We keep getting asked for the same thing by hotels, showrooms and fair organisers: a life-size robot doorman that stands at a glass swing door, pulls it open for visitors and waves them through. We'd build about five a year, each to order for one customer. It should read as a person from the waist up on a pedestal: gloss black, mirror-bright panels, green glow, peaked cap, small flag, and room for the customer's sign. Dry foyers. Nothing may run to the wall while it works.

The door is a given. It hinges on the robot's right. The handle is an upright tube 25 to 32 mm thick, gripped about 1,100 mm up, 840 mm from the hinge and 60 mm in front of the leaf. The closer goes up to EN 1154 size 4, so reckon with 75 N at the handle. I want it open at least 65 degrees within 8 seconds. There's 1.2 m of clear floor behind the robot, and whatever travels over the floor stays under 0.25 m/s. Each hand should also carry 1 kg, for leaflets or a small gift.

It has to roll through an 800 mm doorway and under a 2.1 m lintel, flag included, cross mats and sills up to 10 mm, and stay under 120 kg so two people can handle it on a ramp. Visitors will touch it, children too. I want a stop within reach from the front and from behind. When it's stopped or dead it must let go of the door, and staff must be able to push it away. Where moving parts close on each other, keep the finger gaps of ISO 13854 or cover them.

**Design reasoning**

**Following the handle round its arc**

The door decides the layout. A handle 840 mm from the hinge travels about 1,025 mm in a straight line while the leaf turns 75 degrees. A human-sized arm reaches some 750 mm from shoulder to grip, so a fixed pedestal that could hold on from shut to open would stand in the doorway. The base has to back away.

I let it back in a straight line and give the sideways part to the body. The handle starts about 590 mm to the side of the line of travel and ends about 260 mm from it. A sideways joint in each shoulder could follow that, but one waist joint does it for the whole figure: 44 degrees of turn, out of 60 each way. Shoulder and elbow then only swing fore and aft. With 295 mm from shoulder to elbow and 323 mm from elbow to wrist, the base backs 1.08 m. When the leaf stands parallel to the front of the plinth, it passes 57 mm from the safety edge.

**Pulling without tipping or slipping**

75 N at 1,108 mm gives 83 N m. The pieces add up to 103 kg, about 1,010 N. Four 100 mm castors on a 500 mm square carry it. With the castors trailing inward, the tipping edge is 220 mm from the middle.

Two driven wheels bolted rigidly between the castors would hang in the air whenever the castors stood on a sill. So each gearmotor sits in a trailing arm with 15 mm of travel up and down. Its spring gives about 300 N at 82 mm from a pivot that is 150 mm from the axle. With the drive's own weight that puts about 210 N on each tyre. The springs also relieve the castors, so the first pair unloads at (1,010 − 420) × 0.22 = 130 N m with the weight in the middle. The outstretched arm, some 5 kg at about 0.3 m, takes roughly 15 N m of that, which leaves 32 over the 83. Someone may lean on that arm too: raised and straight, it holds its hand 0.47 m beyond the tipping edge, where 68 N use up those 32. So ballast must go low between the rear castors; how much has to be worked out against the 120 kg, which leave 17 at most, and the sill, which leaves nothing of the rated drive when the robot backs over it.

With the door held wide open, the pull twists the base by 27 N m. Over the 460 mm track the harder-worked tyre then pushes about 94 N: 7.5 N m of the motor's 10. As the arm's pivot stands 55 mm up, that push also lifts 34 of the tyre's 210 N, which makes the friction 0.54. Backing over a 10 mm sill relieves the tyres likewise: the leading castors then carry about 360 N and ask for 270 N, against 250 N of rated drive, and for a friction of 0.84. The 103 kg leave out tubes and cables, which add to both. So the motors must climb on their short peak of 20 N m each, 500 N together, and larger castors or lower pivots have to be worked out, as such grip is doubtful. Forwards, the arms press the tyres down, and about 200 N and a friction of 0.41 do.

The waist needs those same 27 N m plus its own friction. A worm gearmotor holds it without a brake, and a 3:1 chain follows. The pinion sits in a friction hub that slips at 12 N m, so the body never turns with more than 36 N m and can be turned back by hand. The 50 mm spindle runs in two 6010 bearings 100 mm apart. Its 38 mm bore passes one air tube, the cable trunk and the stop lead.

**Arms that go limp**

Electric joints would do the work: the shoulder lifts about 22 N m at 30 degrees a second. But a self-locking gear keeps its grip on the door when the power dies, and every joint would need its own clutch. Air gives a force set by pressure, and venting it frees every arm joint. I take 5 bar and 40 mm cylinders throughout.

The shoulder cylinder pushes 628 N on a 55 mm crank. After 10% seal friction that is 31 N m at best and 22.9 N m fully raised, against an estimated 22 N m for arm and payload. Drawing the door in, it gives 18.2 N m against an estimated 16.9. Both margins are under a tenth on estimates, so neither is shown. The loads have to be worked out with tubes and gloves; if the force falls short, the bore must grow, at the price of more force near visitors. The elbow cylinder pulls a 47 mm lever and gives at least 12.6 N m, against about 9.5.

If a visitor pushes the bent arm sideways until the waist slips, the 20 mm C45 shoulder shaft sees about 50 N m of bending, or 64 MPa on its plain section. Its two flanged bearings, 64 mm apart, share that as a couple of about 780 N.

Each upper arm is two 4 mm aluminium plates joined by a solid block. The forearm is two plates on either side of a compact cylinder, with four rods running on from there to the wrist. That cylinder pulls five rods through springs, so each finger closes until it meets something. It gives 465 N after friction and its return spring, or 93 N a rod. A 32 mm handle moves 4.1 mm for each millimetre of rod, so four fingers hold 4 × 93 / 4.1, or about 90 N, before joint friction. The ratio for a 25 mm handle has still to be worked out. Only the return spring opens the hand, so it lets go without air. The wrist is passive, 40 degrees each way, with a light detent and centring springs.

**Air, current and stopping**

Two 12 V, 33 Ah batteries sit low over the base plate. A 24 V compressor fills a 10 litre tank between 6 and 8 bar, which holds 20 litres of free air to draw on. Both arms' full strokes out and back use about 4.8 litres, so it serves about four visitors between compressor runs.

Two stop buttons, two safety edges and the radio's stop relay hold one contactor. When it drops, the wheel brakes close and every cylinder vents. A knob at the rear opens a freewheel clutch in both drives. Four 6 mm tubes and two thin leads arch over each shoulder; the arch is their slack.

**Five a year**

Nothing here justifies an injection mould. Frames are S235 plate and tube, laser-cut, sawn and welded, with sleeves where screws would crush a tube. Brackets and finger links are laser-cut, and folded where they need it. Skirts and arm covers are 3 mm ABS bent warm. The torso shells are vacuum-formed from 4 mm ABS with 3 degrees of draft; I reckon with 2.65 to 2.9 mm after drawing. Head and collar are printed in PA12 and painted. Mirror panels are 1 mm polished 304. Motors, cylinders, valves, castors, bearings and chain are bought.

Assembly runs upward: base frame, wheels, waist, tank and electrics, torso frame, shells and head, then batteries and skirts. The arms are built on the bench and go on last. Two screws free the back shell, which opens the valves and the board. The batteries slide out sideways behind a side skirt.

**Against the brief**

- Look: met. The front of the pedestal takes a sign 334 mm high, and green LEDs shine at the waist, belly, chest and ears.
- Waving: met, with 90 degrees at the left shoulder and 110 at its elbow while the right hand holds the door.
- Door open 65 degrees: 75 by geometry; how closely the air-driven arm follows the arc is to be tested. Time: met if the robot waits with its hand at the handle, 5.4 s at 0.2 m/s plus about a second to grip, of 8 s. Speed: met, 0.2 of 0.25 m/s. Floor: met, 1.08 of 1.2 m.
- 75 N pull: wheels and waist meet it by calculation. Shoulder, grip and stability have thin margins and are to be tested, as is tyre grip on polished stone.
- 1 kg a hand: met at the elbow; not shown at the fully raised shoulder, where the margin is 4% before gloves and tubes; to be worked out with them, then tested.
- 800 mm doorway: met, 708 mm over the safety edges. 2.1 m lintel: met, about 1,905 mm to the flag's tip.
- 10 mm sills: missed backwards at the rated drive, as 270 N are asked of 250 before tubes, cables and ballast. The motors' short peak of 500 N covers that, but the tyres may not grip, so castors or pivots must change. Forwards, 200 N are within the rating; with the ballast, both ways are still to be worked out, and tested loaded.
- Under 120 kg: 103 kg estimated without the ballast, tubes and cables, to be weighed.
- No cable or hose: met. At a constant 500 W the batteries last about an hour, as lead gives less than its nominal 33 Ah at 21 A; the real duty is lighter and must be measured.
- Stops front and back: met, at 950 and 1,360 mm. Letting go and pushing away: provided for, to be tested. The arms sink when vented. A throttle in each cylinder port slows them; its setting belongs to that test.
- Finger gaps: missed. A clear shield covers the elbow lever on each side. An arm cover in place of the outer one would let the forearm plate run under it with 4.5 mm to spare, and its front edge would come within 14 mm of the bent forearm; so the cover ends above the shield and keeps 29 mm. In front, the lock nut on the elbow cylinder's rod closes to 5 mm from the cylinder's nose. The robot's own fingers close too, and a straight, hanging arm swings them past the skirt with 15 mm to spare, where a finger needs 25. Only limited force and the stall cut-out guard these places. A gaiter must enclose the rod and its nut; how it stretches by 77 mm and stays clear of the elbow pin has to be worked out. The arms must move out, or the skirt in, by 10 mm and a glove's thickness. The hands need gloves over their joints, and a second regulator to close them softly until the stroke sensor reads the handle; how softly has to be tested, and whether the gloved fingers still hold 1 kg and spring open without air.

One more trade-off: a hand hanging beside the skirt has no room to close, so the controller must keep it open there. A tilt switch on the forearm must also turn the hand's valve from closing to venting there, in case the program fails: a valve merely shut off would keep a closed hand closed.

Still open, and not yet in the model that follows:

- steadiness against the door's pull
- guarding of the elbow cylinders' rods
- softer, gloved hands
- a hanging hand that can't close or stay shut
- a finger's room between that hand and the skirt
- backing over sills
- the shoulders' force with gloves and tubes

Its release waits for all seven.

design.py (build123d, millimetres) builds the pieces and their assembly, and ends with product, the parts list, where each made piece names the folder of its shop programs. Part 1 of 5:

FILE: design.py
"""Door-opening promotional robot: an air-driven upper body on a wheeled pedestal. It faces -x; its left side is -y."""
import math
from bisect import bisect_left
from collections import defaultdict
from contextlib import contextmanager
from functools import cache
from itertools import accumulate

from build123d import *


X, Y, Z = Vector(1, 0, 0), Vector(0, 1, 0), Vector(0, 0, 1)
CUT, KEEP = Mode.SUBTRACT, Mode.INTERSECT
PITCH = {3: 0.5, 4: 0.7, 5: 0.8, 6: 1, 8: 1.25, 10: 1.5, 12: 1.75}  # ISO coarse threads
CLEAR = {3: 3.4, 4: 4.5, 5: 5.5, 6: 6.6, 8: 9}  # their clearance holes
PLAY = 0.2  # between links that swing side by side
HOUSING_TIGHT, SHAFT_SLIP = 0.03, 0.02  # bearing seats N7; sliding and keyed seats g6
BAR, SEAL_LOSS = 5, 0.1  # the working pressure, and the share of a cylinder's force that its seals take

POSE = {"left": (-9, 22, 1), "right": (-13, 105, 55)}
WAIST_RANGE, SHOULDER_RANGE, ELBOW_RANGE, WRIST_RANGE, FINGER_RANGE, THUMB_RANGE = 60, (-15, 75), (0, 110), 40, 80, 60
# The door is hinged on the robot's right: hinge to handle, handle to leaf, the newtons of an EN 1154 size 4 closer, and its angle from the pose, from shut to open
DOOR_R, DOOR_HANDLE, DOOR_PULL, DOOR_SWING = 840, 60, 75, (60, 45, 30, 15, 0, -15)
DOOR_REACH = 57  # how far the shoulder swings out to the shut door, which keeps the plinth off the leaf

# Pedestal
LID_Z, LID_T, LID_R = 780, 8, 195
FOOT_Z, FOOT_R, SKIRT_T = 165, 269, 3
DOOR_HALF, SEAM = 37, 0.1  # half the angle of the front and rear skirt panels, and of a seam
SIGN_HALF, SIGN_Z, SIGN_T = 26, (430, 764), 1
DECK_Z = LID_Z - LID_T
SKIRT_LEAN = math.degrees(math.atan((FOOT_R - LID_R) / (DECK_Z - FOOT_Z)))
FRAME_T, BASE_T, BASE_R, DECK_R = 5, 4, 250, 178  # deck and hangers, base plate
CASTOR_AT, CASTOR_D, CASTOR_TRAIL, CASTOR_H, CASTOR_STEM = 250, 100, 30, 128, 25  # one at each corner of a square
CHASSIS, CHASSIS_WALL = 30, {"cross": 2, "side": 1.5}  # the square tubes that carry them
BASE_Z = CASTOR_H + CHASSIS
RIM, RIM_WALL, RIM_AT, RIM_BEND, STRUT_AT = 20, 1.5, 325, 60, 110  # the hoop of tube round the castors, by its middle line, and its struts
PLINTH_T, PLINTH_BORE, PLINTH_SEAM, PLINTH_PILOT, BAND_SCREW_Z = 3, 528, 1, 2.8, 90  # the cover over that hoop
BUMPER_T, EDGE_T, EDGE_Z = 4, 15, (32, 57)  # the steel bar round the struts, and the safety edge on it
TAB_W, TAB_DROP, TAB_SCREW, TAB_ANGLES = 20, 42, 28, (30, 46, 134, 150, 210, 226, 314, 330)  # skirt tabs
POST, POST_WALL, POST_X, POST_Y, RAIL_Z = 25, 1.5, 118, 100, 410
CLINCH_HOLE = 5.4  # for M4 self-clinching nuts
WHEEL_D, WHEEL_W, TRACK = 160, 40, 460
GEARBOX, GEARBOX_Y, GEARBOX_HOLES = (80, 50), 175, [(x, y) for x in (-28, 28) for y in (-14, 14)]
SWING_AT, SWING_W, SWING_T, SWING_STOP, SWING_RANGE = (-150, 55), 66, 4, 40, 6  # each driven wheel's trailing arm gives it 15 up and down
SWING_PLAY, HANGER_TAB, SPRING_X, SPRING_SEAT = 0.5, (-118, -98), -68, (31, 8)
BATTERY, CLAMP_T, CLAMP_SCREWS = (195, 130, 165), 1.5, [(x, y) for x in (-112, 112) for y in (-18, 18)]  # 12 V 33 Ah blocks
BATTERY_PAD, BATTERY_GAP, SET_SLOT = (30, 56, 6), 4, 3  # foam, what it is squeezed to, and how far slotted holes reach each way
BATTERY_PLAY, STOP_SCREWS = 0.3, [(-28, 148), (28, 148)]
TANK_D, TANK_L, TANK_Z, TANK_FOOT = 190, 400, 522, 60  # 10 litres
COMPRESSOR_X, COMPRESSOR_FOOT, COMPRESSOR_HOLES = -180, 19, [(x, y) for x in (-42, 42) for y in (-68, 68)]
TRAY_T, TRAY_Z, TRAY_SCREWS, TUBE_WAY = 2, (400, 650), (430, 630), (76, 602)
# Boxes on the trays: width, height, depth, and where each stands (y, z)
BOXES = {"Motor driver": ((52, 56, 24), [(-58, 590), (0, 590), (58, 590)]), "Contactor": ((44, 56, 48), [(0, 500)]),
         "Fuse holder": ((26, 56, 26), [(-58, 500)]), "Converter": ((46, 56, 24), [(58, 500)]), "Terminal block": ((100, 22, 28), [(-30, 432)]),
         "Radio receiver": ((40, 22, 18), [(58, 432)])}
AIR_UNITS = {"Filter regulator": ((44, 130, 46), [(-35, 520)]), "Dump valve": ((44, 90, 44), [(35, 540)])}
GROMMETS = {"Tube grommet": (18, 14, TRAY_T), "Cable grommet": (24, 20, BASE_T), "Lead grommet": (6.6, 4.6, FRAME_T)}  # hole, bore, plate
MOTOR_WAY, REAR_WAY = (150, 130), (190, 0)  # cable holes in the base plate
MOTOR_LOOP = (40, 50)  # how far a wheel motor's cable runs inward from that hole and from the motor; the loop is the swing arm's slack
BASE_WINDOWS = [(-82, 82, 14, 120), (-20, 75, 164, 192), (180, 214, 36, 78)]  # on either side, from x to x and from y to y
BOX_EAR = 6  # from a box's end to its screw
PANEL_HOLE, PANEL_NOTCH = 22.5, 3.2  # IEC 60947-5-1 22 mm cut-out with its key notch
# Two brackets on the frame carry the fittings, sunk behind slots in the middle of the rear skirt: each fitting's height
PANEL_AT = {"Switch bracket": {"Isolator": 735, "Reset button": 693, "Charge socket": 651}, "Service bracket": {"Drain cock": 320, "Release knob": 275}}
PANEL_W, PANEL_T, PANEL_SUNK, PANEL_SLOT, PANEL_SCREW_Y, PANEL_FOOT = 60, 4, 6, 44, 23, {"Switch bracket": 164, "Service bracket": 228}
LUG_AT, LUG_PROUD, LUG_SCREWS = [(-22, 735), (-22, 665)], 24, (-6, 10)  # angle and height of the two black lugs on the rear skirt
FRONT_STOP, BACK_STOP_Z = (55, 950), 1360  # stop buttons: so many degrees round the torso's front right corner, and between the shoulder blades
VENT_W, VENT_L, VENTS = 4, 90, [(3.7 * k * s, 585) for k in range(3, 8) for s in (-1, 1)]  # in the rear skirt, between the ribs of its former

# Waist
WAIST_D, WAIST_BORE, RING_T, BAND_T, TOP_BAND_T, TIE_R, TIE_ANGLES = 175, 150, 6, 25, 10, 81, (45, 135, 225, 315)
SPINDLE_D, SPINDLE_BORE, SPINDLE_Z, SPINDLE_THREAD = 50, 38, (718, 915), 14
BEARING_D, BEARING_W, BEARING_RING, BEARING_Z = 80, 16, 58.6, (756, 856)  # 6010
PILOT_D, PILOT_L = 44, 4  # the spindle's spigot in the spine's foot
HOUSING_D, HOUSING_BORE, HOUSING_FLANGE, HOUSING_FLANGE_T, HOUSING_SCREWS = 100, 73, 132, 10, (58, range(30, 390, 60))
FLANGE_D, FLANGE_T, FLANGE_SCREWS, FOOT_T = 140, 12, (57.5, range(30, 390, 60)), 6
FLANGE_WINDOWS = (22, 47.5, range(60, 360, 60))  # between its screws, but for the one under the spine: diameter, radius, angles
CHAIN_PITCH, TEETH, TOOTH_W, CHAIN_Z, PINION_X = 9.525, (45, 15), 5, 733, -114.5  # ISO 606 06B
WAIST_KEY = (14, 6, 20, 3.5)  # DIN 6885-3: width, height, length, depth in the shaft
SLIP_D, SLIP_NECK, SLIP_Z, SLIP_TORQUE = 36, 24, (-6, 21), 12  # the friction hub that holds the pinion, from the chain's level, and the N m at which it slips
MOTOR_PLATE_Z, MOTOR_PLATE_T, MOTOR_HANGERS = 721, 4, [(-44, -78), (-44, 78), (-155, 42), (-155, -42)]
WORM_HOLES = [(x, y) for x in (-26, 22) for y in (-29, 29)]
LIGHT_WAY = 70.5  # the hole in the deck for the waist lights' lead
DOG_AT, DOG_L, SENSOR_AT, SENSOR_T, SENSOR_HOLES = 12, 18, 77, 8, (72, 82)  # the dogs trip a sensor at 61 degrees and meet a post at 67
SENSOR_SHIM, SENSOR_SHIMS = (7, 3.2, 0.5), 2  # the ISO 7089 M3 washers on each screw that set a sensor's gap
SENSOR_DROP = SENSOR_SHIMS * SENSOR_SHIM[2]

# Torso
TORSO_Z, TORSO_HALF, SPLIT_X, CHEST_X, BACK_X = (890, 1450), (152, 190), 35, -98, 135
SHELL_SHEET, SHELL_SEAM, SHELL_WALL = 4, 1.2, {"front": 2.65, "back": 2.9}  # the sheet thins as it is drawn
DRAFT, CORNER_R, SHOULDER_R, BOTTOM_R = 3, {"front": 85, "back": 62}, 58, 10
# Notches in the shells' rims: face, middle, width, how far along x
NOTCHES = {"front": [("bottom", 0, 72, -36), ("top", 0, 36, 8), ("side", 1380, 32, 19)], "back": [("top", 0, 36, 62), ("side", 1380, 32, 51), ("side", 1325, 44, 100)]}
SPINE, SPINE_WALL, SPINE_X, BEAM_Z, BEAM_HALF = 30, 2, 45, 1299, 152
RIB_T, RIB_Y = 4, (78, 142)
BEARING_BOLTS, BEARING_FLANGE, BEARING_HOUSING, BEARING_INSERT = 35.5, 8, 16, (1, 22)  # KFL004, from its middle and its mounting face
INSERT_D, INSERT_SCREW_AT, INSERT_SCREWS = 28, 18, (-60, 60)  # its inner ring, and the two set screws in it
NECK_D, NECK_WALL, NECK_TOP, NECK_SCREW_Z = 25, 5, 1504, 1478
PILLAR_D, PILLAR_Z = 12, (950, 1248, BEAM_Z)
WIDE_WASHER = (18, 6.4, 1.6)  # ISO 7093 M6
BACK_PLATE_T, MANIFOLD_AT, VALVE_PITCH = 3, (94, 1180), 21
DRIVER_HOLE = 14  # in the back plate, behind each shoulder throttle
BOARD, BOARD_Z, BOARD_HOLES, BOARD_LIFT = (150, 90, 1.6), 1025, [(s * x, y) for s in (-1, 1) for x, y in ((70, -40), (70, 40), (30, 0))], 8
MIRROR_T, BALL_D, SIDE_BALLS = 1, 18, {"Side ball": (-31, 1268, 25), "Seam ball": (23, 1170, 14)}  # x, z, diameter
BELLY_LIGHT, CHEST_LIGHT, LIGHT_FEEDS = (24, 1044), (66, 1270), (1100, 1150, 1230)  # the strips and the holes under them
MAGNET, MAGNETS = (6, 3), [(-30, 907), (30, 907)]  # they hold the foot of the belly lens
GUIDE_T, GUIDE_SCREWS = 8, [(56, 1325), (56, 1339)]  # the plate that holds an arm's lines
ARCH_X, ARCH_Z, TUBES, LEADS = 87, 1456, [(-12.6, 1334), (-6.3, 1326), (0, 1318), (6.3, 1310)], [(-3, 1341), (3, 1334)]  # each line's place in the arch, and its height
SOCKET_SCREWS = [(-46, 1300), (-96, 1300)]
BELLY_W, BELLY_Z, BELLY_T, BELLY_LENS_T, BELLY_SEAM, BELLY_BALL = 106, (898, 1198), 25, 5, 5, (43, 1187)
CHEST_LENS_T, CHEST_FLAT, CHEST_R = 10, 62, 150
CHEST_PLATE = [(3.5, 1203, 3), (70, 1203, 40), (120, 1222, 40), (131, 1280, 120), (124, 1338, 15), (72, 1353, 60), (24, 1343, 3), (3.5, 1306, 3)]
COLLAR = [(-74, 24), (-44, 84), (12, 102), (70.7, 89.5), (108, 40)]
COLLAR_WALL, COLLAR_TOP = 4, (1467, 1518)
COLLAR_SCREWS, COLLAR_BOSS = [(x, y) for x in (-24, 22) for y in (-64, 64)], 10  # all in the front shell, so that the back comes off alone
WING_W, WING_L, WING_TOP = 60, 110, (1559, 1480)
POLE_D, POLE_L, POLE_FOOT, POLE_LEAN, FLAG, FLAG_DROOP, FLAG_T = 6, 670, (146, -60, 1270), 19, (265, 200), 55, 0.5

# Head: height, face, back, half width, how full the front is
HEAD = [(1460, -22, 76, 47, 2), (1478, -26, 76, 48, 2), (1485, -60, 76, 50, 1.8), (1493, -92, 77, 54, 1.8), (1506, -104, 78, 58, 1.9), (1522, -105, 80, 63, 2),
        (1545, -105, 86, 69, 2.1), (1575, -101, 100, 75, 2.25), (1610, -96, 110, 77, 2.4), (1640, -92, 109, 77, 2.4), (1665, -83, 102, 73, 2.3),
        (1688, -67, 88, 63, 2.2), (1703, -46, 70, 49, 2.1), (1712, -20, 47, 30, 2), (1716, 3, 27, 10, 2)]
# Features: y, z, half width, reach below, reach above, height
FACE = {"nose": (0, 1582, 10.5, 8, 30, 23), "nostril": (13, 1577, 7, 5, 9, 9), "upper lip": (0, 1548, 20, 4.5, 11, 7), "mouth": (0, 1541, 24, 2.6, 2.6, -3),
        "lower lip": (0, 1533, 17, 6, 4.5, 8.5), "chin": (0, 1505, 20, 9, 10, 5), "socket": (30, 1616, 19, 13, 10, -10), "eyelid": (33, 1613, 13, 5, 6, 5),
        "brow": (28, 1634, 26, 6, 11, 3.5), "cheek": (48, 1586, 17, 18, 12, 4)}
HEAD_WALL, HEAD_WIDEST, EYE = 4, 15, (34, 1612, 7)
EAR_X, EAR_Z, EAR_SEAT, EAR_D, EAR_PLATE_T, EAR_RING_T, EAR_LENS, EAR_DISC_D, EAR_STEM = 9, 1577, 78, 72, 2, 9, (58, 4), 51, (8, 26)
EAR_TAB, EAR_LIGHT_R, EAR_STUDS = (-38, 42), 20, range(0, 360, 45)
CAP_T, CAP_EDGE, CAP_TILT = 3, (0, 1620), 23

# Arms
SHOULDER_X, SHOULDER_Z, ARM_Y, UPPER_ARM, FOREARM = 35, 1380, 245, 295, 323
SHAFT_D, SHAFT_COLLAR, SHAFT_Y, KEY, KEY_DEPTH = 20, 25, (39, RIB_Y[1] + RIB_T / 2 + BEARING_INSERT[1] + 1, 220, 269.5), 6, 3.5  # DIN 6885 keys
CRANK_R, CRANK_T, CRANK_Y, CRANK_AT, CYLINDER_FOOT = 55, 12, 45, 212, (-8, 1070.5)  # the cylinder's own ends stop the arm within 2 degrees of its range
ARM_GAP, ARM_PLATE_T, BRACKET_T, HUB_D, HUB_FLAT, HUB_BOLTS = 42, 4, 2, 50, -14, (19, (45, 110, 250, 315))
BRACKET_X, BRACKET_HALF, BRACKET_BOLTS = -67, 24, [(-13, -10), (-13, 10)]
ANCHOR, LEVER_R, LEVER_AT = (-40, 12), 47, 237  # the elbow cylinder's two ends
FINGER_GAP, ELBOW_BOSS = 25, 13.5  # ISO 13854: what the lever leaves to the upper arm's plates; and their radius round the elbow
SHIELD_R, SHIELD_T, SHIELD_LIFT, SHIELD_BACK = 65, 3, 9.5, 34  # the clear shields over the lever, one on each side
ARM_BLOCK_T, ARM_BLOCK_L, ARM_BLOCK_Z, ARM_SCREW_X = 15, 180, -160, 26  # the web between the upper arm's plates
ARM_SCREWS = [(ARM_SCREW_X, z) for z in (-85, -100, -210, -240)]  # a pair at each end, whose heads bear on metal
SHIELD_SCREWS, ARM_COVER_SCREWS = [(ARM_SCREW_X, z) for z in (-185, -225)], (-85, -225)
BUNDLE, BUNDLE_D, BUNDLE_SCREW = (-74, 15, -73), 24, -16  # the clip that gathers the tubes
COVER_T, COVER_X, COVER_Y, COVER_Z = 3, (-69, 38), (-37, -11, 24), (-60, -195, -222, -262)  # its lower edge keeps a finger's gap from the bent forearm
FORE_GAP, FORE_T, BULKHEAD_T, BULKHEAD_Z, WRIST_PLATE_Z, FORE_BACK = 53, 3, 10, -137, -291, 38
FORE_ROD_D, FORE_RODS, FORE_SCREWS, FORE_COVER_SCREWS = 8, [(x, y) for x in (-31, 31) for y in (-17, 17)], (-10, 10), (-8, 8)
FORE_COVER = (-10, -36, 16, -126, -312)  # front edge, outer face, inner edge, top, bottom
GUARD, GUARD_T, GUARD_WINDOW = [(-53, -160, 3), (-54, -260, 40), (-62, -326, 4), (-8, -326, 4), (-8, -160, 3)], 1.5, (-54, -38, -321, -304)
GUARD_SCREWS, GUARD_CLIP_Z, GUARD_CLIP_T, GUARD_HOLES = (-42, -17), -190, 6, [(-48, -166), (-48, -239)]
# Cylinders: bore, stroke, body, rod, rear eye, nose, pin; the first two are round and hang on a rear eye, the third is square, ISO 21287
CYLINDERS = {"shoulder": (40, 80, 46, 16, 16, 28, 12), "elbow": (40, 80, 46, 16, 16, 36, 12), "grip": (40, 25, 52, 12, 0, 0, 0)}
CAP_L, NOSE_L = {"shoulder": 14, "elbow": 34, "grip": 15}, {"shoulder": 12, "elbow": 30}
PISTON, SHUT, EYE_W = 15, 268, 16  # SHUT: pin to pin, drawn in
SLOT_D = 4  # the round slot along each barrel, for its stroke sensor
GRIP_RETURN, GRIP_SCREWS = 50, [(x, y) for x in (-19, 19) for y in (-19, 19)]  # newtons of the grip cylinder's spring, fully squeezed, and its four M6
CROSSHEAD_T, CROSSHEAD_Z = 10, -252
PINS = {"Crank pin": (12, 24), "Foot pin": (12, 160.6), "Anchor pin": (12, ARM_GAP + 2 * ARM_PLATE_T + BRACKET_T), "Lever pin": (12, FORE_GAP + 2 * FORE_T),
        "Elbow pin": (8, FORE_GAP + 2 * FORE_T), "Wrist pin": (6, 19.6), "Swing pin": (10, SWING_W + 2 * SWING_PLAY + 2 * FRAME_T)}  # diameter, grip
CLIPS = {3: (2.3, 6, 0.6), 6: (5, 11, 0.7), 8: (7, 14, 0.9), 10: (8, 16, 1), 12: (10, 20, 1.2)}  # DIN 6799: groove, outside, thickness
PIN_PLAY, PIN_FLOAT, PIN_TAIL = 0.05, 0.6, 3.2

# Hands: u runs out along the fingers, v toward the palm, w toward the thumb
PALM, KNUCKLE_V, FINGERS, PHALANX = 120, -4, (-39, -13, 13, 39), (50, 32, 26)
HOLD = (PALM + 10, 0, 25)  # where a handle lies in the hand
LINK_T, LINK_W, LINK_R, LINK_BACK, EYE_R, PIVOT = 1.5, 12.6, 4.5, 7.5, 3.5, 3.2
JOURNAL, JOURNAL_PLAY, TENON, FORK_PIN, THUMB_POST = 4, 0.04, 3, 3, (5, 7)  # every link turns, greased, on a smooth shoulder in a reamed hole
COUPLER_R, FINGER_CRANK, PULL_T, PAD_T, PAD_W = 10, 17, 2, 2, 10
PALM_T, BACK_T, PALM_GAP, PALM_POSTS, KNUCKLE_RIVETS, LUG_RIVETS = 2, 3, 25.5, [(48, -43), (48, 43)], (-34, -21), (43, 55)
HAND_COVER_END, HAND_COVER_LIFT, HAND_COVER_SCREWS = 142, 3, [(98, -26), (98, 26)]
HAND_COVER_SLIT, KNUCKLE_STUDS = [(35, 14), (71, -3), (71, -15)], [(132, w) for w in FINGERS]
THUMB_AT, THUMB_OPEN, THUMB, THUMB_CRANK, THUMB_ROD, BALL_W = (48, 76), 74, (36, 24), 22, 45, 8.6
TONGUE_W, TONGUE_R, TONGUE_END, TONGUE_NOSE, TONGUE_SCREWS, STOP_R = 15, 14, 11, 17, (-6, 6), 9.5
SPRING_W, SPRING_EYES, SPRING_EYE_D, SPRING_EAR, FIN_ROOT = (-3.8, 3.8), (14.5, 59), 2, 3.8, 13  # the wrist springs hook into eyes in tongue and anchor
SPRING_HOOKS = SPRING_EYES[0] - 0.1, SPRING_EYES[1] - 0.2  # the middle of each hook's wire as it lies in its eye
ANCHOR_W, ANCHOR_STEP, ANCHOR_RIVET, SPRING_NOTCH = 17, 66, 75.5, 26  # the anchor's foot lies beyond the springs, and the hand's back is notched under them
DETENT_D, DETENT_BALL, DETENT_SEAT, DETENT_AT = 5, 4, 3, 80  # it holds the wrist straight up to 0.4 N m
FORK, FORK_L, PULL_ROD_D, PULL_ROD_L, PULL_ROD_THREADS = 8, 16, 4, 167, (20, 100)
PIN_OPEN = 15  # the pull rods' pins stand so far beyond the wrist's axis; on a handle they lie on it, so the pull leaves the wrist free
# The forks slide, greased, between combs on the wrist plate, whose slots pass the pull links: from w to w, and the screws
COMBS = {"Narrow comb": ((-37, -14.5), (-26, -18.5)), "Wide comb": ((14.5, 49), (20, 41))}
COMB_T, COMB_V, COMB_SLOT, COMB_SLOT_U, COMB_END = 6, FORK / 2 + 0.1, 3, -10, 10
# Wire, outside, coils, free and fitted length (from hook to hook, if it pulls); a wheel spring puts 210 N on its tyre
SPRINGS = {"Grip spring": (1.6, 9.5, 28, 89, 74), "Wrist spring": (1.2, 7.4, 21, 37.6, SPRING_HOOKS[1] - SPRING_HOOKS[0]),
           "Wheel spring": (4, 40, 10, 172, BASE_Z - (WHEEL_D - GEARBOX[0]) / 2)}

KEYWAY_REACH = SHAFT_D / 2 + KEY - KEY_DEPTH + 0.3
OUTER_W = LINK_W + 2 * PLAY + 2 * LINK_T
PULL_W = [w + (LINK_W / 2 + PLAY + PULL_T / 2) * (1 if k % 2 == 0 else -1) for k, w in enumerate(FINGERS)]
GRIP_TRAVEL = 2 * FINGER_CRANK * math.sin(math.radians(FINGER_RANGE / 2))
BACK_V = KNUCKLE_V - LINK_BACK
THUMB_W = OUTER_W - 2 * PLAY - 2 * PALM_T
THUMB_V = BACK_V + PLAY + THUMB_W / 2
WRIST_U = FOREARM + WRIST_PLATE_Z
BACK_FACE = BACK_V - BACK_T


# ---------------------------------------------------------------- drawing aids
def polar(r, angle, about=(0, 0)):
    return (about[0] + r * math.cos(math.radians(angle)), about[1] + r * math.sin(math.radians(angle)))


def ring_of(r, angles):
    return [polar(r, a) for a in angles]


def bearing_of(a, b):
    return math.degrees(math.atan2(b[1] - a[1], b[0] - a[0]))


def meet(a, ra, b, rb, side):
    """The point ra from a and rb from b, to the left (1) or right (-1) of the line between them."""
    d = math.dist(a, b)
    return polar(ra, bearing_of(a, b) + side * math.degrees(math.acos((ra * ra + d * d - rb * rb) / (2 * ra * d))), a)


def chained(corners):
    """A face from corners, each a point or the three points of an arc, joined by lines."""
    edges = []
    for here, there in zip(corners, corners[1:] + corners[:1]):
        if len(here) == 3:
            edges.append(Edge.make_three_point_arc(*here))
        if math.dist(here[-1], there[0]) > 1e-6:
            edges.append(Edge.make_line(here[-1], there[0]))
    face = Face(Wire(edges))
    return face if face.normal_at().Z > 0 else -face


def outline(points):
    """A polygon; a third number rounds that corner."""
    corners = []
    for k, p in enumerate(points):
        r = p[2] if len(p) > 2 else 0
        if not r:
            corners.append([tuple(p[:2])])
            continue
        a, b = bearing_of(p, points[k - 1]), bearing_of(p, points[(k + 1) % len(points)])
        half = ((b - a + 180) % 360 - 180) / 2
        run, rise = r / math.tan(math.radians(abs(half))), r / math.sin(math.radians(abs(half))) - r
        corners.append([polar(run, a, p), polar(rise, a + half, p), polar(run, b, p)])
    return chained(corners)


def wrapped(circles):
    """The outline of a belt laid anticlockwise round circles (x, y, r); a negative radius bends it inward."""
    normals = [bearing_of(a, b) - math.degrees(math.acos((a[2] - b[2]) / math.dist(a[:2], b[:2]))) for a, b in zip(circles, circles[1:] + circles[:1])]
    corners = []
    for k, c in enumerate(circles):
        turn = (normals[k] - normals[k - 1]) % 360 - (360 if c[2] < 0 else 0)
        corners.append([polar(c[2], normals[k - 1] + turn * f, c) for f in ((0, 0.5, 1) if c[2] else (0,))])
    return chained(corners)


def oblong(x0, x1, y0, y1, r=0):
    return outline([(x0, y0, r), (x1, y0, r), (x1, y1, r), (x0, y1, r)])


def slot(at, d, angle=0):
    """A slotted hole for setting, along that direction."""
    return wrapped([(*polar(s * SET_SLOT, angle, at), d / 2) for s in (-1, 1)])


def disc(d, at=(0, 0)):
    return Face(Wire.make_circle(d / 2, Plane(origin=(*at, 0))))


def arc_slot(r, start, end, width, about=(0, 0)):
    mid, h = (start + end) / 2, width / 2
    tip = lambda a, s: [polar(r + s * h, a, about), polar(h, a + s * 90, polar(r, a, about)), polar(r - s * h, a, about)]
    return chained([[polar(r + h, a, about) for a in (start, mid, end)], tip(end, 1), [polar(r - h, a, about) for a in (end, mid, start)], tip(start, -1)])


def folded(points, t, r):
    """The section of a folded sheet: points follow one face, the metal lies to their left, r is the inner radius."""
    ways = [bearing_of(a, b) for a, b in zip(points, points[1:])]
    near, far = [points[0]], [polar(t, ways[0] + 90, points[0])]
    for p, a, b in zip(points[1:], ways, ways[1:]):
        turn = (b - a + 180) % 360 - 180
        near.append((*p, r + t * (turn > 0)))
        far.append((*polar(t / math.cos(math.radians(turn / 2)), a + turn / 2 + 90, p), r + t * (turn < 0)))
    return outline([*near, points[-1], polar(t, ways[-1] + 90, points[-1]), *far[::-1]])


def channel(width, back, reach, t):
    """A U section with its back at that height and its legs reaching to another."""
    s = 1 if reach > back else -1
    return folded([(-s * width / 2, reach), (-s * width / 2, back), (s * width / 2, back), (s * width / 2, reach)], t, t)


def pierced(face, holes=(), windows=()):
    """The face less round holes (x, y, d) and other windows."""
    cuts = [*(disc(d, (x, y)) for x, y, d in holes), *windows]
    return face.cut(*cuts).faces()[0] if cuts else face


def toward(at, way, x=None):
    """The place whose z looks that way."""
    return Plane(origin=at, z_dir=way, x_dir=x).location


def sized(points, d):
    return [(x, y, d) for x, y in points]


# Features, each on the part that is being built
def pad(face, plane, start, end, mode=Mode.ADD):
    extrude(plane.offset(start) * face, amount=end - start, dir=plane.z_dir, mode=mode)


def rod(d, start, way, length, mode=Mode.ADD):
    pad(disc(d), Plane(origin=start, z_dir=way), 0, length, mode)


def brick(x0, x1, y0, y1, z0, z1, r=0, mode=Mode.ADD):
    pad(oblong(x0, x1, y0, y1, r), Plane.XY, z0, z1, mode)


def spun(points, place=Location(), mode=Mode.ADD):
    """A profile of (radius, z) turned about z."""
    revolve(place * (Plane.XZ * outline(points)), axis=Axis(place), mode=mode)


def hexagon(flats):
    return outline([polar(flats / math.sqrt(3), 60 * k) for k in range(6)])


def tapped(d, at, way, depth):
    """A blind thread with its tap drill's run-out."""
    core, deep = (d - PITCH[d]) / 2, depth + 3 * PITCH[d]
    spun([(0, 0), (d / 2, 0), (d / 2, depth), (core, depth), (core, deep), (0, deep + 0.6 * core)], Plane(origin=at, z_dir=way).location, CUT)


def thread(d, at, way, depth, male=False, pitch=None):
    return {"male": male, "d": d, "pitch": pitch or PITCH[d], "from": list(Vector(at)), "to": list(Vector(at) + Vector(way) * depth)}


def bored(threads):
    for t in threads:
        run = Vector(t["to"]) - Vector(t["from"])
        rod(t["d"], t["from"], run, run.length, Mode.ADD if t["male"] else CUT)


def plate(face, t, holes=(), windows=()):
    """Flat plate lying on z = 0."""
    with BuildPart() as part:
        extrude(pierced(face, holes, windows), amount=t, dir=Z)
    return part.part


def cheek(face, t, holes=(), windows=()):
    """Flat plate standing in the xz plane, so that it serves the left and the right side."""
    with BuildPart() as part:
        extrude(Plane.XZ * pierced(face, holes, windows), amount=t / 2, both=True)
    return part.part


def sleeve(outside, inside, length):
    return plate(disc(outside), length, [(0, 0, inside)] if inside else [])


def stirrup(sides, width, t, back, web, holes=(), windows=()):
    """A U along x: two ears of those outlines, at -y and +y, and between them a web at height back, from x to x."""
    s = math.copysign(1, back)
    with BuildPart() as part:
        pad(pierced(sides[0], holes, windows), Plane.XZ, width / 2 - t, width / 2)
        pad(pierced(sides[-1], holes, windows), Plane.XZ, -width / 2, t - width / 2)
        pad(channel(width, back, back - s * (2 * t + 0.5), t), Plane.YZ, *web)
    return part.part


def mirrored(piece):
    with BuildPart() as part:
        add(piece)
        mirror(about=Plane.XZ, mode=Mode.REPLACE)
    return part.part


# ---------------------------------------------------------------- standard parts
FLATS = {3: 5.5, 4: 7, 5: 8, 6: 10, 8: 13, 10: 16}
WASHER = (9, 4.3, 0.8)  # ISO 7089 M4
PIVOT_THREAD = thread(3, (0, 0, -OUTER_W), -Z, 5, True)
# Shoulder rivets: the link that turns, the gap under it, the sheet that holds
SHOULDER_RIVETS = {"Coupler rivet": (LINK_T, PLAY, LINK_T), "Horn rivet": (PULL_T, PLAY, LINK_T), "Thumb rivet": (LINK_T, PLAY, BACK_T), "Thumb tip rivet": (LINK_T, PLAY + BACK_T - PALM_T, PALM_T)}


@cache
def make_screw(standard):
    kind, size = standard.split()
    d, length = map(float, size.lstrip("M").split("x"))
    with BuildPart() as part:
        rod(d, (0, 0, 0), -Z, length)
        if kind == "ISO4762":
            high = d
            rod({3: 5.5, 4: 7, 5: 8.5, 6: 10, 8: 13}[d], (0, 0, 0), Z, high)
        elif kind == "ROD":
            return part.part
        elif kind == "ISO4026":
            pad(hexagon(d / 2), Plane.XY, -0.4 * d, 0, CUT)
            return part.part
        elif kind == "TAPPING":
            high = 2.9
            spun([(0, 0), (3.3, 0), (3.3, high, 1.2), (0, high)])
            spun([(0.35, -length), (d / 2, -length), (d / 2, 0.8 * d - length)], mode=CUT)
        else:
            r, high = {3: 5.7, 4: 7.6, 5: 9.5, 6: 10.5, 8: 14}[d] / 2, 0.55 * d
            revolve(Plane.XZ * chained([[(0, 0)], [(r, 0)], [(r, 0.15 * high), (0.75 * r, 0.68 * high), (0.42 * r, high)], [(0, high)]]), axis=Axis.Z)
        pad(hexagon(0.62 * d), Plane.XY, 0.45 * high, high, CUT)
    return part.part


@cache
def make_nut(standard):
    kind, size = standard.split()
    d = int(size[1:].split("x")[0])
    high, collar = (0.5 * d, 0) if kind == "ISO4035" else {3: (2.4, 1.6), 4: (3.2, 1.8), 5: (4.7, 1.5), 6: (5.2, 1.8), 8: (6.8, 2.4), 10: (8.4, 3)}[d]
    r = 0.47 * FLATS[d]
    with BuildPart() as part:
        pad(hexagon(FLATS[d]), Plane.XY, 0, high)
        if kind == "ISO10511":
            spun([(0, high), (r, high), (r, high + collar, 0.15 * d), (0, high + collar)])
        if kind == "DIN1587":
            spun([(0, high), (r, high), (r, 2 * d, 0.95 * r), (0, 2 * d)])
        rod(d, (0, 0, 0), Z, 1.2 * d if kind == "DIN1587" else high + collar, CUT)
    return part.part


@cache
def make_rivet(standard):
    d, grip = map(float, standard.split()[1].split("x"))
    r, high = 0.875 * d, 0.6 * d
    with BuildPart() as part:
        revolve(Plane.XZ * chained([[(0, high), (0.6 * r, 0.73 * high), (r, 0)], [(d / 2, 0)], [(d / 2, -grip)], [(r, -grip), (0.6 * r, -grip - 0.73 * high), (0, -grip - high)]]), axis=Axis.Z)
    return part.part


@cache
def make_pivot_screw():
    """Shoulder screw: its shoulder is as long as the joint is wide."""
    with BuildPart() as part:
        rod(6, (0, 0, 0), Z, 3)
        rod(JOURNAL - JOURNAL_PLAY, (0, 0, 0), -Z, OUTER_W)
        bored([PIVOT_THREAD])
        pad(hexagon(2.5), Plane.XY, 1, 3, CUT)
    return part.part


@cache
def make_shoulder_rivet(name):
    """Its tenon is headed tight in one sheet; the link runs on the shoulder, which is longer than the link is thick."""
    link, gap, sheet = SHOULDER_RIVETS[name]
    r, seat, end = (JOURNAL - JOURNAL_PLAY) / 2, -link - gap, -link - gap - sheet
    with BuildPart() as part:
        spun([(0, 1), (3, 1, 0.5), (3, 0), (r, 0), (r, seat), (TENON / 2, seat), (TENON / 2, end), (2.3, end), (2.3, end - 1, 0.8), (0, end - 1)])
    return part.part


@cache
def make_fork_pin():
    """Clevis pin with a groove for a DIN 6799 clip."""
    (groove, _, t), r, grip = CLIPS[FORK_PIN], (FORK_PIN - JOURNAL_PLAY) / 2, FORK + PLAY
    with BuildPart() as part:
        spun([(0, 1), (2.5, 1), (2.5, 0), (r, 0), (r, -grip), (groove / 2, -grip), (groove / 2, -grip - t - 0.05), (r, -grip - t - 0.05), (r, -10), (0, -10)])
    return part.part


@cache
def make_clip(standard):
    groove, outside, t = next(c for c in CLIPS.values() if c[0] == float(standard.split()[1]))
    return plate(disc(outside), t, [(0, 0, groove)], [outline([(0, -0.42 * groove), (outside, -0.6 * groove), (outside, 0.6 * groove), (0, 0.42 * groove)])])


@cache
def make_insert(standard):
    d, length = map(float, standard.split()[1].lstrip("M").split("x"))
    with BuildPart() as part:
        pad(pierced(disc(d + 1), [(0, 0, d)]), Plane.XY, -length, 0)
    return part.part


@cache
def make_washer(sizes=WASHER):
    return sleeve(*sizes)


@cache
def make_clinch_nut():
    with BuildPart() as part:
        spun([(2, -0.9), (CLINCH_HOLE / 2, -0.9), (CLINCH_HOLE / 2, 0), (3.95, 0), (3.95, 2), (2, 2)])
    return part.part


@cache
def make_coupling_nut():
    return plate(hexagon(FLATS[6]), DOG_L, [(0, 0, 6)])


@cache
def make_magnet():
    return sleeve(MAGNET[0], 0, MAGNET[1])


@cache
def make_spring_pin():
    return sleeve(3.03, 1.8, 20)


@cache
def make_key(width, high, length, form="A"):
    """DIN 6885, with round ends (A) or square ones (B), lying along z, its foot on x = 0."""
    with BuildPart() as part:
        pad(wrapped([(0, width / 2, width / 2), (0, length - width / 2, width / 2)]) if form == "A" else oblong(-width / 2, width / 2, 0, length), Plane.YZ, 0, high)
    return part.part


@cache
def make_ball_screw(d, stud):
    """Chromed ball-head screw M6."""
    with BuildPart() as part:
        with Locations((0, 0, 0.42 * d)):
            Sphere(d / 2)
        split(bisect_by=Plane.XY)
        rod(6, (0, 0, 0), -Z, stud)
    return part.part


def pin_profile(name):
    """A plain pin with a groove for a DIN 6799 clip at each end."""
    d, grip = PINS[name]
    groove, _, t = CLIPS[d]
    r, outer = (d - PIN_PLAY) / 2, PIN_TAIL - t - 0.05
    end = [(0, 0), (r - 0.5, 0), (r, 0.5), (r, outer), (groove / 2, outer), (groove / 2, PIN_TAIL), (r, PIN_TAIL)]
    return [*end, *((r, grip + PIN_FLOAT + 2 * PIN_TAIL - z) for r, z in end[::-1])]


@cache
def make_pin(name):
    with BuildPart() as part:
        spun(pin_profile(name))
    return part.part


@cache
def make_spring(name):
    wire, outside, _, _, fitted = SPRINGS[name]
    return sleeve(outside, outside - 2 * wire, fitted)


# Spacers sawn from tube: outside, bore, length
SPACERS = {"Anchor spacer": (16, 13, 11.8), "Lever spacer": (16, 13, (FORE_GAP - EYE_W) / 2 - PLAY), "Foot spacer": (16, 13, 21.8), "Foot sleeve": (16, 13, 71.6),
           "Crank spacer": (25, 21, RIB_Y[0] + RIB_T / 2 + BEARING_INSERT[0] - CRANK_Y - CRANK_T / 2), "Bearing spacer": (57, 51, BEARING_Z[1] - BEARING_Z[0] - BEARING_W),
           "Palm spacer": (6, 4, PALM_GAP), "Cover spacer": (6, 4, HAND_COVER_LIFT), "Shield spacer": (12, 6, SHIELD_LIFT),
           "Motor spacer": (12, 6, DECK_Z - FRAME_T - MOTOR_PLATE_Z - MOTOR_PLATE_T), "Castor boss": (20, 12, CHASSIS),
           "Post sleeve": (8, 6, POST), "Rail sleeve": (10, 7, POST), "Spine sleeve": (10, 7, SPINE)}  # the sleeves keep screws from crushing the frame's tubes


@cache
def make_spacer(name):
    return sleeve(*SPACERS[name])


@cache
def make_wide_washer():
    return sleeve(*WIDE_WASHER)


@cache
def make_grommet(name):
    """Its rim lies on z = 0, its neck fills the hole below."""
    hole, bore, t = GROMMETS[name]
    with BuildPart() as part:
        spun([(bore / 2, -t), (hole / 2 + 0.1, -t), (hole / 2 + 0.1, 0), (hole / 2 + 2, 0), (hole / 2 + 2, 2, 1), (bore / 2, 2, 0.8)])
    return part.part


# ---------------------------------------------------------------- pedestal
def skirt_r(z, depth=0):
    """The skirt's radius at that height, so far under its outer face."""
    return FOOT_R - (z - FOOT_Z) * math.tan(math.radians(SKIRT_LEAN)) - depth / math.cos(math.radians(SKIRT_LEAN))


def on_skirt(angle, z):
    """The place on the skirt whose z looks outward and whose x looks down."""
    return Rot(0, 0, angle) * Pos(skirt_r(z), 0, z) * Rot(0, 90 - SKIRT_LEAN, 0)


def on_bracket(z):
    """A fitting's place on its bracket."""
    return on_skirt(0, z) * Pos(0, 0, -PANEL_SUNK)


def bracket_screws(name):
    return [(PANEL_FOOT[name], s * PANEL_SCREW_Y) for s in (-1, 1)]


BASE_TOP, BATTERY_Y, POSTS = BASE_Z + BASE_T, BATTERY[1] / 2, [(x, y) for x in (-POST_X, POST_X) for y in (-POST_Y, POST_Y)]
SKIRT_SCREW_Z = (BASE_Z + TAB_SCREW, DECK_Z - TAB_SCREW)
CABLE_WAYS = [(MOTOR_WAY[0], -MOTOR_WAY[1]), MOTOR_WAY, REAR_WAY]
HANGER_Y = SWING_W / 2 + SWING_PLAY + FRAME_T / 2
HANGERS = [s * GEARBOX_Y + k * HANGER_Y for s in (-1, 1) for k in (-1, 1)]
PANEL_SLOTS = [(min(at.values()), max(at.values())) for at in PANEL_AT.values()]  # in the rear skirt, from the lowest fitting to the highest
LUG_HOLES = [(angle, z - x * math.cos(math.radians(SKIRT_LEAN)), CLEAR[4]) for angle, z in LUG_AT for x in LUG_SCREWS]
DOOR_SCREWS = [(s * TAB_ANGLES[0], z, CLEAR[5]) for s in (-1, 1) for z in SKIRT_SCREW_Z]
# Half angle, heights, thickness, depth under the skirt's face, holes (angle, z, d)
PANELS = {**{name: (DOOR_HALF - SEAM, (FOOT_Z, DECK_Z), SKIRT_T, 0, DOOR_SCREWS + more) for name, more in (("Front skirt", []), ("Rear skirt", LUG_HOLES))},
          "Side skirt": (90 - DOOR_HALF - SEAM, (FOOT_Z, DECK_Z), SKIRT_T, 0, [(s * (90 - TAB_ANGLES[1]), z, CLEAR[5]) for s in (-1, 1) for z in SKIRT_SCREW_Z]),
          "Sign panel": (SIGN_HALF, SIGN_Z, SIGN_T, -SIGN_T - 0.1, [])}


@cache
def make_skirt(name):
    """A sector of the cone, about +x."""
    half, heights, t, depth, holes = PANELS[name]
    outer = [(skirt_r(z, depth), z) for z in heights]
    with BuildPart() as part:
        section = outline([*outer, *(polar(t, 180 + SKIRT_LEAN, p) for p in outer[::-1])])
        revolve(Rot(0, 0, -half) * (Plane.XZ * section), axis=Axis.Z, revolution_arc=2 * half)
        for angle, z, d in holes:
            pad(disc(d), Plane(on_skirt(angle, z)), -8, 2, CUT)
        if name == "Rear skirt":
            for at in VENTS:
                pad(wrapped([(s * (VENT_L - VENT_W) / 2, 0, VENT_W / 2) for s in (-1, 1)]), Plane(on_skirt(*at)), -8, 2, CUT)
            for ends in PANEL_SLOTS:
                pad(wrapped([(0, z, PANEL_SLOT / 2) for z in ends]), Plane.YZ, 0, FOOT_R, CUT)
    return part.part


@cache
def make_skirt_lug():
    """A finger grip to lift the rear skirt off by; x looks down."""
    with BuildPart() as part:
        pad(outline([(-22, 0), (18, 0), (18, LUG_PROUD, 3), (-22, 10, 6)]), Plane.XZ, -8, 8)
        for x in LUG_SCREWS:
            rod(2.7, (x, 0, 0), Z, 11, CUT)
    return part.part


@cache
def make_panel_bracket(name):
    """It hangs from the deck or stands on the base plate, and closes its slot in the skirt from behind."""
    heights, face, toe = PANEL_AT[name].values(), lambda z: (skirt_r(z, PANEL_SUNK), z), PANEL_FOOT[name] - 12
    if name == "Switch bracket":
        line = [face(min(heights) - PANEL_W / 2), face(DECK_Z - FRAME_T), (toe, DECK_Z - FRAME_T)]
    else:
        line = [(toe, BASE_TOP), face(BASE_TOP), face(max(heights) + PANEL_W / 2)]
    with BuildPart() as part:
        pad(folded(line, PANEL_T, PANEL_T), Plane.XZ, -PANEL_W / 2, PANEL_W / 2)
        for z in heights:
            for hole in (disc(PANEL_HOLE), disc(PANEL_NOTCH, (PANEL_HOLE / 2, 0))):
                pad(hole, Plane(on_bracket(z)), -PANEL_T - 1, 1, CUT)
        for at in bracket_screws(name):
            pad(disc(CLEAR[5], at), Plane.XY, BASE_Z, DECK_Z, CUT)
    return part.part


def frame_plate(shape, t, face, way, holes, windows):
    """A round plate with eight tabs to carry the skirt, folded up (1) or down (-1) from the face at that height."""
    inside = lambda z: (math.sqrt(skirt_r(z, SKIRT_T) ** 2 - (TAB_W / 2) ** 2) - 0.02, z)
    tab = folded([(inside(face)[0] - 20, face), inside(face), inside(face + way * TAB_DROP)][::way], t, 6)
    with BuildPart() as part:
        pad(pierced(shape, holes, windows), Plane.XY, *sorted((face, face + way * t)))
        for angle in TAB_ANGLES:
            pad(tab, Plane.XZ.rotated((0, 0, angle)), -TAB_W / 2, TAB_W / 2)
            pad(disc(5), Plane(on_skirt(angle, face + way * TAB_SCREW)), -12, 0, CUT)
    return part.part


@cache
def make_base_plate():
    taps = [*((x, s * y) for s in (-1, 1) for x, y in STOP_SCREWS), *((SPRING_X, s * GEARBOX_Y) for s in (-1, 1)),
            *((COMPRESSOR_X + x, y) for x, y in COMPRESSOR_HOLES), *CLAMP_SCREWS, *bracket_screws("Service bracket")]
    holes = [*sized(taps, 5), *sized(CABLE_WAYS, GROMMETS["Cable grommet"][0]), *sized(POSTS, 10)]
    wells = [oblong(-64, 64, *sorted((s * (TRACK - WHEEL_W - 6) / 2, s * 300)), 10) for s in (-1, 1)]
    slots = [oblong(HANGER_TAB[0] - 0.1, HANGER_TAB[1] + 0.1, y - FRAME_T / 2 - 0.1, y + FRAME_T / 2 + 0.1) for y in HANGERS]
    inlets = [oblong(COMPRESSOR_X - 45, COMPRESSOR_X + 40, -50, 50, 15), oblong(132, 168, -75, 75, 15)]  # cool air rises past the compressor and the drivers to the vents
    windows = [oblong(x0, x1, *sorted((s * y0, s * y1)), 12) for s in (-1, 1) for x0, x1, y0, y1 in BASE_WINDOWS]
    return frame_plate(disc(2 * BASE_R), BASE_T, BASE_Z, 1, holes, [*wells, *slots, *inlets, *windows])


@cache
def make_deck():
    holes = [(0, 0, HOUSING_D + 0.4), *sized(ring_of(*HOUSING_SCREWS), 6), *sized(MOTOR_HANGERS + bracket_screws("Switch bracket"), 5), *sized(ring_of(TIE_R, TIE_ANGLES), CLEAR[4]),
             *((*polar(r, s * SENSOR_AT), 3) for s in (-1, 1) for r in SENSOR_HOLES), (LIGHT_WAY, 0, GROMMETS["Lead grommet"][0])]
    return frame_plate(disc(2 * DECK_R), FRAME_T, DECK_Z, -1, holes, [arc_slot(125, a - half, a + half, 50) for a, half in ((0, 22), (90, 22), (180, 3), (270, 22))])


def sleeve_hole(name):
    return SPACERS[name][0] + 0.2


def box_section(side, wall):
    return pierced(oblong(-side / 2, side / 2, -side / 2, side / 2, 2 * wall), windows=[oblong(wall - side / 2, side / 2 - wall, wall - side / 2, side / 2 - wall, wall)])


def square_tube(side, wall, length, sleeves=None, heights=(), pilots=()):
    """Along z, with cross holes along x for those sleeves, and pilots for tapping screws in its +x wall."""
    with BuildPart() as part:
        pad(box_section(side, wall), Plane.XY, 0, length)
        for z in heights:
            rod(sleeve_hole(sleeves), (-side / 2, 0, z), X, side, CUT)
        for z in pilots:
            rod(PLINTH_PILOT, (side / 2, 0, z), -X, wall, CUT)
    return part.part


POST_L, RAIL_L = DECK_Z - FRAME_T - BASE_TOP, 2 * POST_X - POST


@cache
def make_post():
    return square_tube(POST, POST_WALL, POST_L, "Post sleeve", [z - BASE_TOP for z in TRAY_SCREWS])

@cache
def make_tank_rail():
    return square_tube(POST, POST_WALL, RAIL_L, "Rail sleeve", [RAIL_L / 2 + s * TANK_FOOT for s in (-1, 1)])


RIM_IN, RIM_OUT, RIM_R, RIM_Z = RIM_AT - RIM / 2, RIM_AT + RIM / 2, RIM_BEND + RIM / 2, BASE_Z - RIM / 2
SIDE_RAIL_L, CROSS_RAIL_L, STUB_L, STRUT_L = 2 * CASTOR_AT - CHASSIS, 2 * RIM_IN, RIM_IN - CASTOR_AT - CHASSIS / 2, BASE_Z - RIM - EDGE_Z[0]
STUB_MIDDLE = RIM_IN - STUB_L / 2
STRUTS = {0: (-STRUT_AT, STRUT_AT), 90: (-STRUT_AT, 0, STRUT_AT)}  # along the ends and along the sides; a stub points inward over each
TOP_SCREWS = [(x, s * y) for s in (-1, 1) for x, y in ((STUB_MIDDLE, STRUT_AT), (CASTOR_AT, STUB_MIDDLE), (STRUT_AT, STUB_MIDDLE))]
BAND_SCREWS = [(Vector(x, s * y, BAND_SCREW_Z), way) for s in (-1, 1) for x, y, way in ((RIM_OUT, STRUT_AT, X), (STRUT_AT, RIM_OUT, s * Y))]


@cache
def make_side_rail():
    return square_tube(CHASSIS, CHASSIS_WALL["side"], SIDE_RAIL_L)


@cache
def make_cross_rail():
    """It carries two castors and ends on the rim."""
    either = lambda y: [CROSS_RAIL_L / 2 + s * y for s in (-1, 1)]
    return square_tube(CHASSIS, CHASSIS_WALL["cross"], CROSS_RAIL_L, "Castor boss", either(CASTOR_AT), either(STUB_MIDDLE))


@cache
def make_rim():
    """Half of the hoop that carries the plinth; with the covers off, the robot is lifted and lashed by it."""
    with BuildPart() as part:
        with BuildLine() as path:
            FilletPolyline((0, -RIM_AT), (RIM_AT, -RIM_AT), (RIM_AT, RIM_AT), (0, RIM_AT), radius=RIM_BEND)
        sweep(Plane(origin=(0, -RIM_AT, 0), x_dir=Y, z_dir=X) * box_section(RIM, RIM_WALL), path=path.line)
    return part.part


@cache
def make_rim_stub():
    return square_tube(RIM, RIM_WALL, STUB_L, pilots=[STUB_L / 2])


@cache
def make_rim_strut():
    return square_tube(RIM, RIM_WALL, STRUT_L, pilots=[BAND_SCREW_Z - EDGE_Z[0]])


def plinth_line(out, seam=PLINTH_SEAM):
    """The corners of one half of the plinth, so far outside the rim."""
    half = RIM_OUT + out
    return [(seam / 2, -half), (half, -half), (half, half), (seam / 2, half)]


@cache
def make_bumper_bar():
    with BuildPart() as part:
        pad(folded(plinth_line(BUMPER_T, 0), BUMPER_T, RIM_R), Plane.XY, *EDGE_Z)
        rod(6, (RIM_OUT, 0, sum(EDGE_Z) / 2), X, BUMPER_T, CUT)  # for the safety edge's lead
    return part.part


@cache
def make_plinth_top():
    (a, b, c, d), r = plinth_line(BUMPER_T), RIM_R + BUMPER_T
    return plate(outline([a, (*b, r), (*c, r), d]), PLINTH_T, [(0, 0, PLINTH_BORE), *sized(TOP_SCREWS, CLEAR[4])])


@cache
def make_plinth_band():
    with BuildPart() as part:
        pad(folded(plinth_line(SKIRT_T), SKIRT_T, RIM_R), Plane.XY, EDGE_Z[1] + PLINTH_SEAM / 2, BASE_Z - PLINTH_SEAM / 2)
        for at, way in BAND_SCREWS:
            rod(CLEAR[4], at, way, SKIRT_T, CUT)
    return part.part


@cache
def make_safety_edge():
    with BuildPart() as part:
        pad(folded(plinth_line(BUMPER_T + EDGE_T), EDGE_T, RIM_R + BUMPER_T), Plane.XY, *EDGE_Z)
    return part.part


SWING_FLOOR, SWING_PINS = (WHEEL_D - GEARBOX[0]) / 2, [SWING_AT, polar(SWING_STOP, 0, SWING_AT)]


@cache
def make_swing_hanger():
    """Its tab locates it in the base plate; its curved slot ends the arm's travel."""
    (x, z), (a, b) = SWING_AT, HANGER_TAB
    shape = outline([(b + 10, BASE_Z), (b, BASE_Z), (b, BASE_TOP), (a, BASE_TOP), (a, BASE_Z), (a - 10, BASE_Z), (x - 14, z + 10, 12), (x - 14, z - 17, 12), (x + SWING_STOP + 14, z - 17, 8)])
    track = arc_slot(SWING_STOP, 0.3 - SWING_RANGE, SWING_RANGE - 0.3, PINS["Swing pin"][0] + 0.4, SWING_AT)
    return cheek(shape, FRAME_T, [(x, z, PINS["Swing pin"][0])], [track, wrapped([(x + 26, z + 37, 15), (a + 7, BASE_Z - 22, 9)])])


@cache
def make_swing_arm():
    with BuildPart() as part:
        pad(channel(SWING_W, SWING_FLOOR - SWING_T, SWING_AT[1] + 11, SWING_T), Plane.YZ, SWING_AT[0] - 13, GEARBOX[0] / 2 - 2)
        for x, z in SWING_PINS:
            rod(PINS["Swing pin"][0], (x, -SWING_W / 2, z), Y, SWING_W, CUT)
        for x, y, d in [*sized(GEARBOX_HOLES, CLEAR[6]), (SPRING_X, 0, 5), *((x, 0, 34) for x in (0, SWING_AT[0] + SWING_STOP / 2))]:
            rod(d, (x, y, SWING_FLOOR), -Z, SWING_T, CUT)
    return part.part


@cache
def make_spring_seat():
    return sleeve(SPRING_SEAT[0], CLEAR[5], SPRING_SEAT[1])


@cache
def make_lid():
    return plate(disc(2 * LID_R), LID_T, [(0, 0, WAIST_BORE), *sized(ring_of(TIE_R, TIE_ANGLES), CLEAR[4])])


@cache
def make_battery_clamp():
    """The batteries slide in under its pad."""
    x, top, foot = BATTERY[0] / 2 + BATTERY_PLAY, BATTERY[2] + BATTERY_GAP, CLAMP_SCREWS[-1][0] + 11
    with BuildPart() as part:
        pad(folded([(x - 35, top), (x, top), (x, 0), (foot, 0)], CLAMP_T, CLAMP_T), Plane.XZ, -28, 28)
        for at in CLAMP_SCREWS[2:]:
            pad(slot(at, CLEAR[5]), Plane.XY, 0, CLAMP_T, CUT)
    return part.part


@cache
def make_battery_pad():
    length, width, t = BATTERY_PAD
    return plate(oblong(-length, 0, -width / 2, width / 2), t)


@cache
def make_battery_stop():
    y = BATTERY[1] + BATTERY_PLAY
    with BuildPart() as part:
        pad(folded([(y, 30), (y, 0), (STOP_SCREWS[0][1] + 12, 0)], CLAMP_T, CLAMP_T), Plane.YZ, -38, 38)
        for at in STOP_SCREWS:
            pad(slot(at, CLEAR[5], 90), Plane.XY, 0, CLAMP_T, CUT)
    return part.part


def box_screws(size, at=(0, 0)):
    return [(at[0], at[1] + s * (size[1] / 2 + BOX_EAR)) for s in (-1, 1)]


@cache
def make_tray(air):
    """Drawn in (y, z)."""
    half, boxes = POST_Y + POST / 2, AIR_UNITS if air else BOXES
    holes = [*((y, z, CLEAR[5]) for y in (-POST_Y, POST_Y) for z in TRAY_SCREWS), *((*p, CLINCH_HOLE) for size, places in boxes.values() for at in places for p in box_screws(size, at))]
    return plate(oblong(-half, half, *TRAY_Z, 6), TRAY_T, holes + [(s * TUBE_WAY[0], TUBE_WAY[1], GROMMETS["Tube grommet"][0]) for s in (-1, 1) if air])


@cache
def make_box(name):
    """A bought unit in its case, with an ear at each end."""
    w, h, d = size = {**BOXES, **AIR_UNITS}[name][0]
    with BuildPart() as part:
        pad(pierced(oblong(-8, 8, -h / 2 - 2 * BOX_EAR, h / 2 + 2 * BOX_EAR, 3), sized(box_screws(size), CLEAR[4])), Plane.XY, 0, 3)
        if name == "Filter regulator":  # body, bowl, knob and gauge
            brick(-w / 2, w / 2, -10, 35, 0, d, 3)
            brick(-8, 8, -h / 2, h / 2, 0, 3)
            rod(36, (0, -10, 25), -Y, 48)
            rod(30, (0, 35, 25), Y, 26)
            rod(36, (0, 12, d), Z, 12)
        else:
            brick(-w / 2, w / 2, -h / 2, h / 2, 0, d - 8, 2)
        if name == "Motor driver":  # cooling fins and a terminal strip
            for k in range(-3, 4):
                brick(7 * k - 1, 7 * k + 1, -h / 2 + 14, h / 2, d - 8, d)
            brick(-w / 2 + 3, w / 2 - 3, -h / 2, -h / 2 + 10, d - 8, d)
        elif name != "Filter regulator":
            brick(-w / 2 + 4, w / 2 - 4, -h / 2 + 4, h / 2 - 4, d - 8, d, 3)
    return part.part


PANEL_THREADS = [thread(22, (0, 0, -SKIRT_T), -Z, 9, True, 1.5), thread(22, (0, 0, 0), -Z, 10, pitch=1.5)]  # on the neck, and in the block's ring nut


@cache
def make_panel_head(name):
    """What shows outside the panel, with its neck."""
    with BuildPart() as part:
        rod(22, (0, 0, 0), -Z, 12)
        rod(PANEL_NOTCH - 0.3, (PANEL_HOLE / 2, 0, 0), -Z, SKIRT_T)  # the rib that keeps it from turning
        rod(29, (0, 0, 0), Z, 6)
        if name == "Stop button":
            spun([(0, 6), (9, 6), (9, 12), (20, 12), (20, 19, 5), (0, 22)])
        elif name == "Reset button":
            spun([(0, 6), (11, 6), (11, 9, 1), (0, 9)])
        elif name == "Release knob":
            spun([(0, 6), (5, 6), (5, 20), (16, 24), (16, 34, 4), (0, 34)])
        elif name == "Charge socket":
            rod(24, (0, 0, 6), Z, 4)
            rod(16, (0, 0, 10), -Z, 16, CUT)
        else:  # a wing to turn
            pad(outline([(-16, 6), (16, 6), (16, 18, 3), (-16, 18, 3)]), Plane.XZ, -4, 4)
    return part.part


@cache
def make_panel_block():
    with BuildPart() as part:
        rod(28, (0, 0, 0), -Z, 8)
        brick(-16, 16, -15, 15, -34, -8, 2)
        bored(PANEL_THREADS[1:])
    return part.part


BATTERY_POLES = [(s * 75, 42) for s in (-1, 1)]


@cache
def make_battery():
    length, width, high = BATTERY
    with BuildPart() as part:
        brick(-length / 2, length / 2, -width / 2, width / 2, 0, high, 5)
        for x, y in BATTERY_POLES:
            rod(16, (x, y, high), Z, 8)
        pad(channel(100, high + 22, high, 2), Plane.XZ, -22, -2)  # carrying strap
    return part.part


@cache
def make_terminal_boot():
    with BuildPart() as part:
        spun([(7.9, 0), (10, 0), (10, 10, 2), (4, 14), (2.5, 14), (2.5, 11), (7.9, 8)])
    return part.part


@cache
def make_compressor():
    with BuildPart() as part:
        for x, y in COMPRESSOR_HOLES:  # rubber mounts, sleeved
            rod(18, (x, y, 0), Z, COMPRESSOR_FOOT - 3)
        brick(-51, 51, -78, 78, COMPRESSOR_FOOT - 3, COMPRESSOR_FOOT, 9)
        brick(-20, 20, -60, 60, COMPRESSOR_FOOT, 30)
        rod(60, (0, -88, 52), Y, 120)  # motor
        rod(66, (0, 32, 52), Y, 46)  # crankcase
        rod(36, (0, 55, 70), Z, 62)
        for z in range(92, 124, 6):  # cooling fins
            rod(50, (0, 55, z), Z, 2.5)
        brick(-24, 24, 31, 79, 126, 142, 5)
        rod(14, (0, 55, 142), Z, 12)
        for x, y in COMPRESSOR_HOLES:
            rod(CLEAR[5], (x, y, 0), Z, COMPRESSOR_FOOT, CUT)
    return part.part


TANK_FEET = [thread(6, (x, y, RAIL_Z - TANK_Z), Z, 12) for x in (-TANK_FOOT, TANK_FOOT) for y in (-POST_Y, POST_Y)]
# G1/4 bosses: y, and up or down
TANK_BOSSES = {"Relief valve": (-110, 1), "Pressure switch": (-55, 1), "Check valve": (110, 1), "Tank outlet": (55, 1), "Drain elbow": (0, -1)}
TANK_PORTS = [thread(13.2, (0, y, s * (TANK_D / 2 + 8)), -s * Z, 12, pitch=1.337) for y, s in TANK_BOSSES.values()]


@cache
def make_tank():
    capsule = lambda wall: outline([(0, wall - TANK_L / 2), (50, 8 + wall - TANK_L / 2, 150), (TANK_D / 2 - wall, 30 + wall - TANK_L / 2, 40 - wall), (TANK_D / 2 - wall, TANK_L / 2 - 30 - wall, 40 - wall),
                                    (50, TANK_L / 2 - 8 - wall, 150), (0, TANK_L / 2 - wall)])
    with BuildPart() as part:
        revolve(capsule(0), axis=Axis.Y)
        for y in (-POST_Y, POST_Y):
            brick(-TANK_FOOT - 10, TANK_FOOT + 10, y - 12, y + 12, RAIL_Z - TANK_Z, RAIL_Z - TANK_Z + 12)
            brick(-TANK_FOOT + 12, TANK_FOOT - 12, y - 2, y + 2, RAIL_Z - TANK_Z, -60)
        for port in TANK_PORTS:
            rod(22, port["from"], Vector(port["to"]) - Vector(port["from"]), 12)
        revolve(capsule(2), axis=Axis.Y, mode=CUT)
        bored(TANK_FEET + TANK_PORTS)
    return part.part
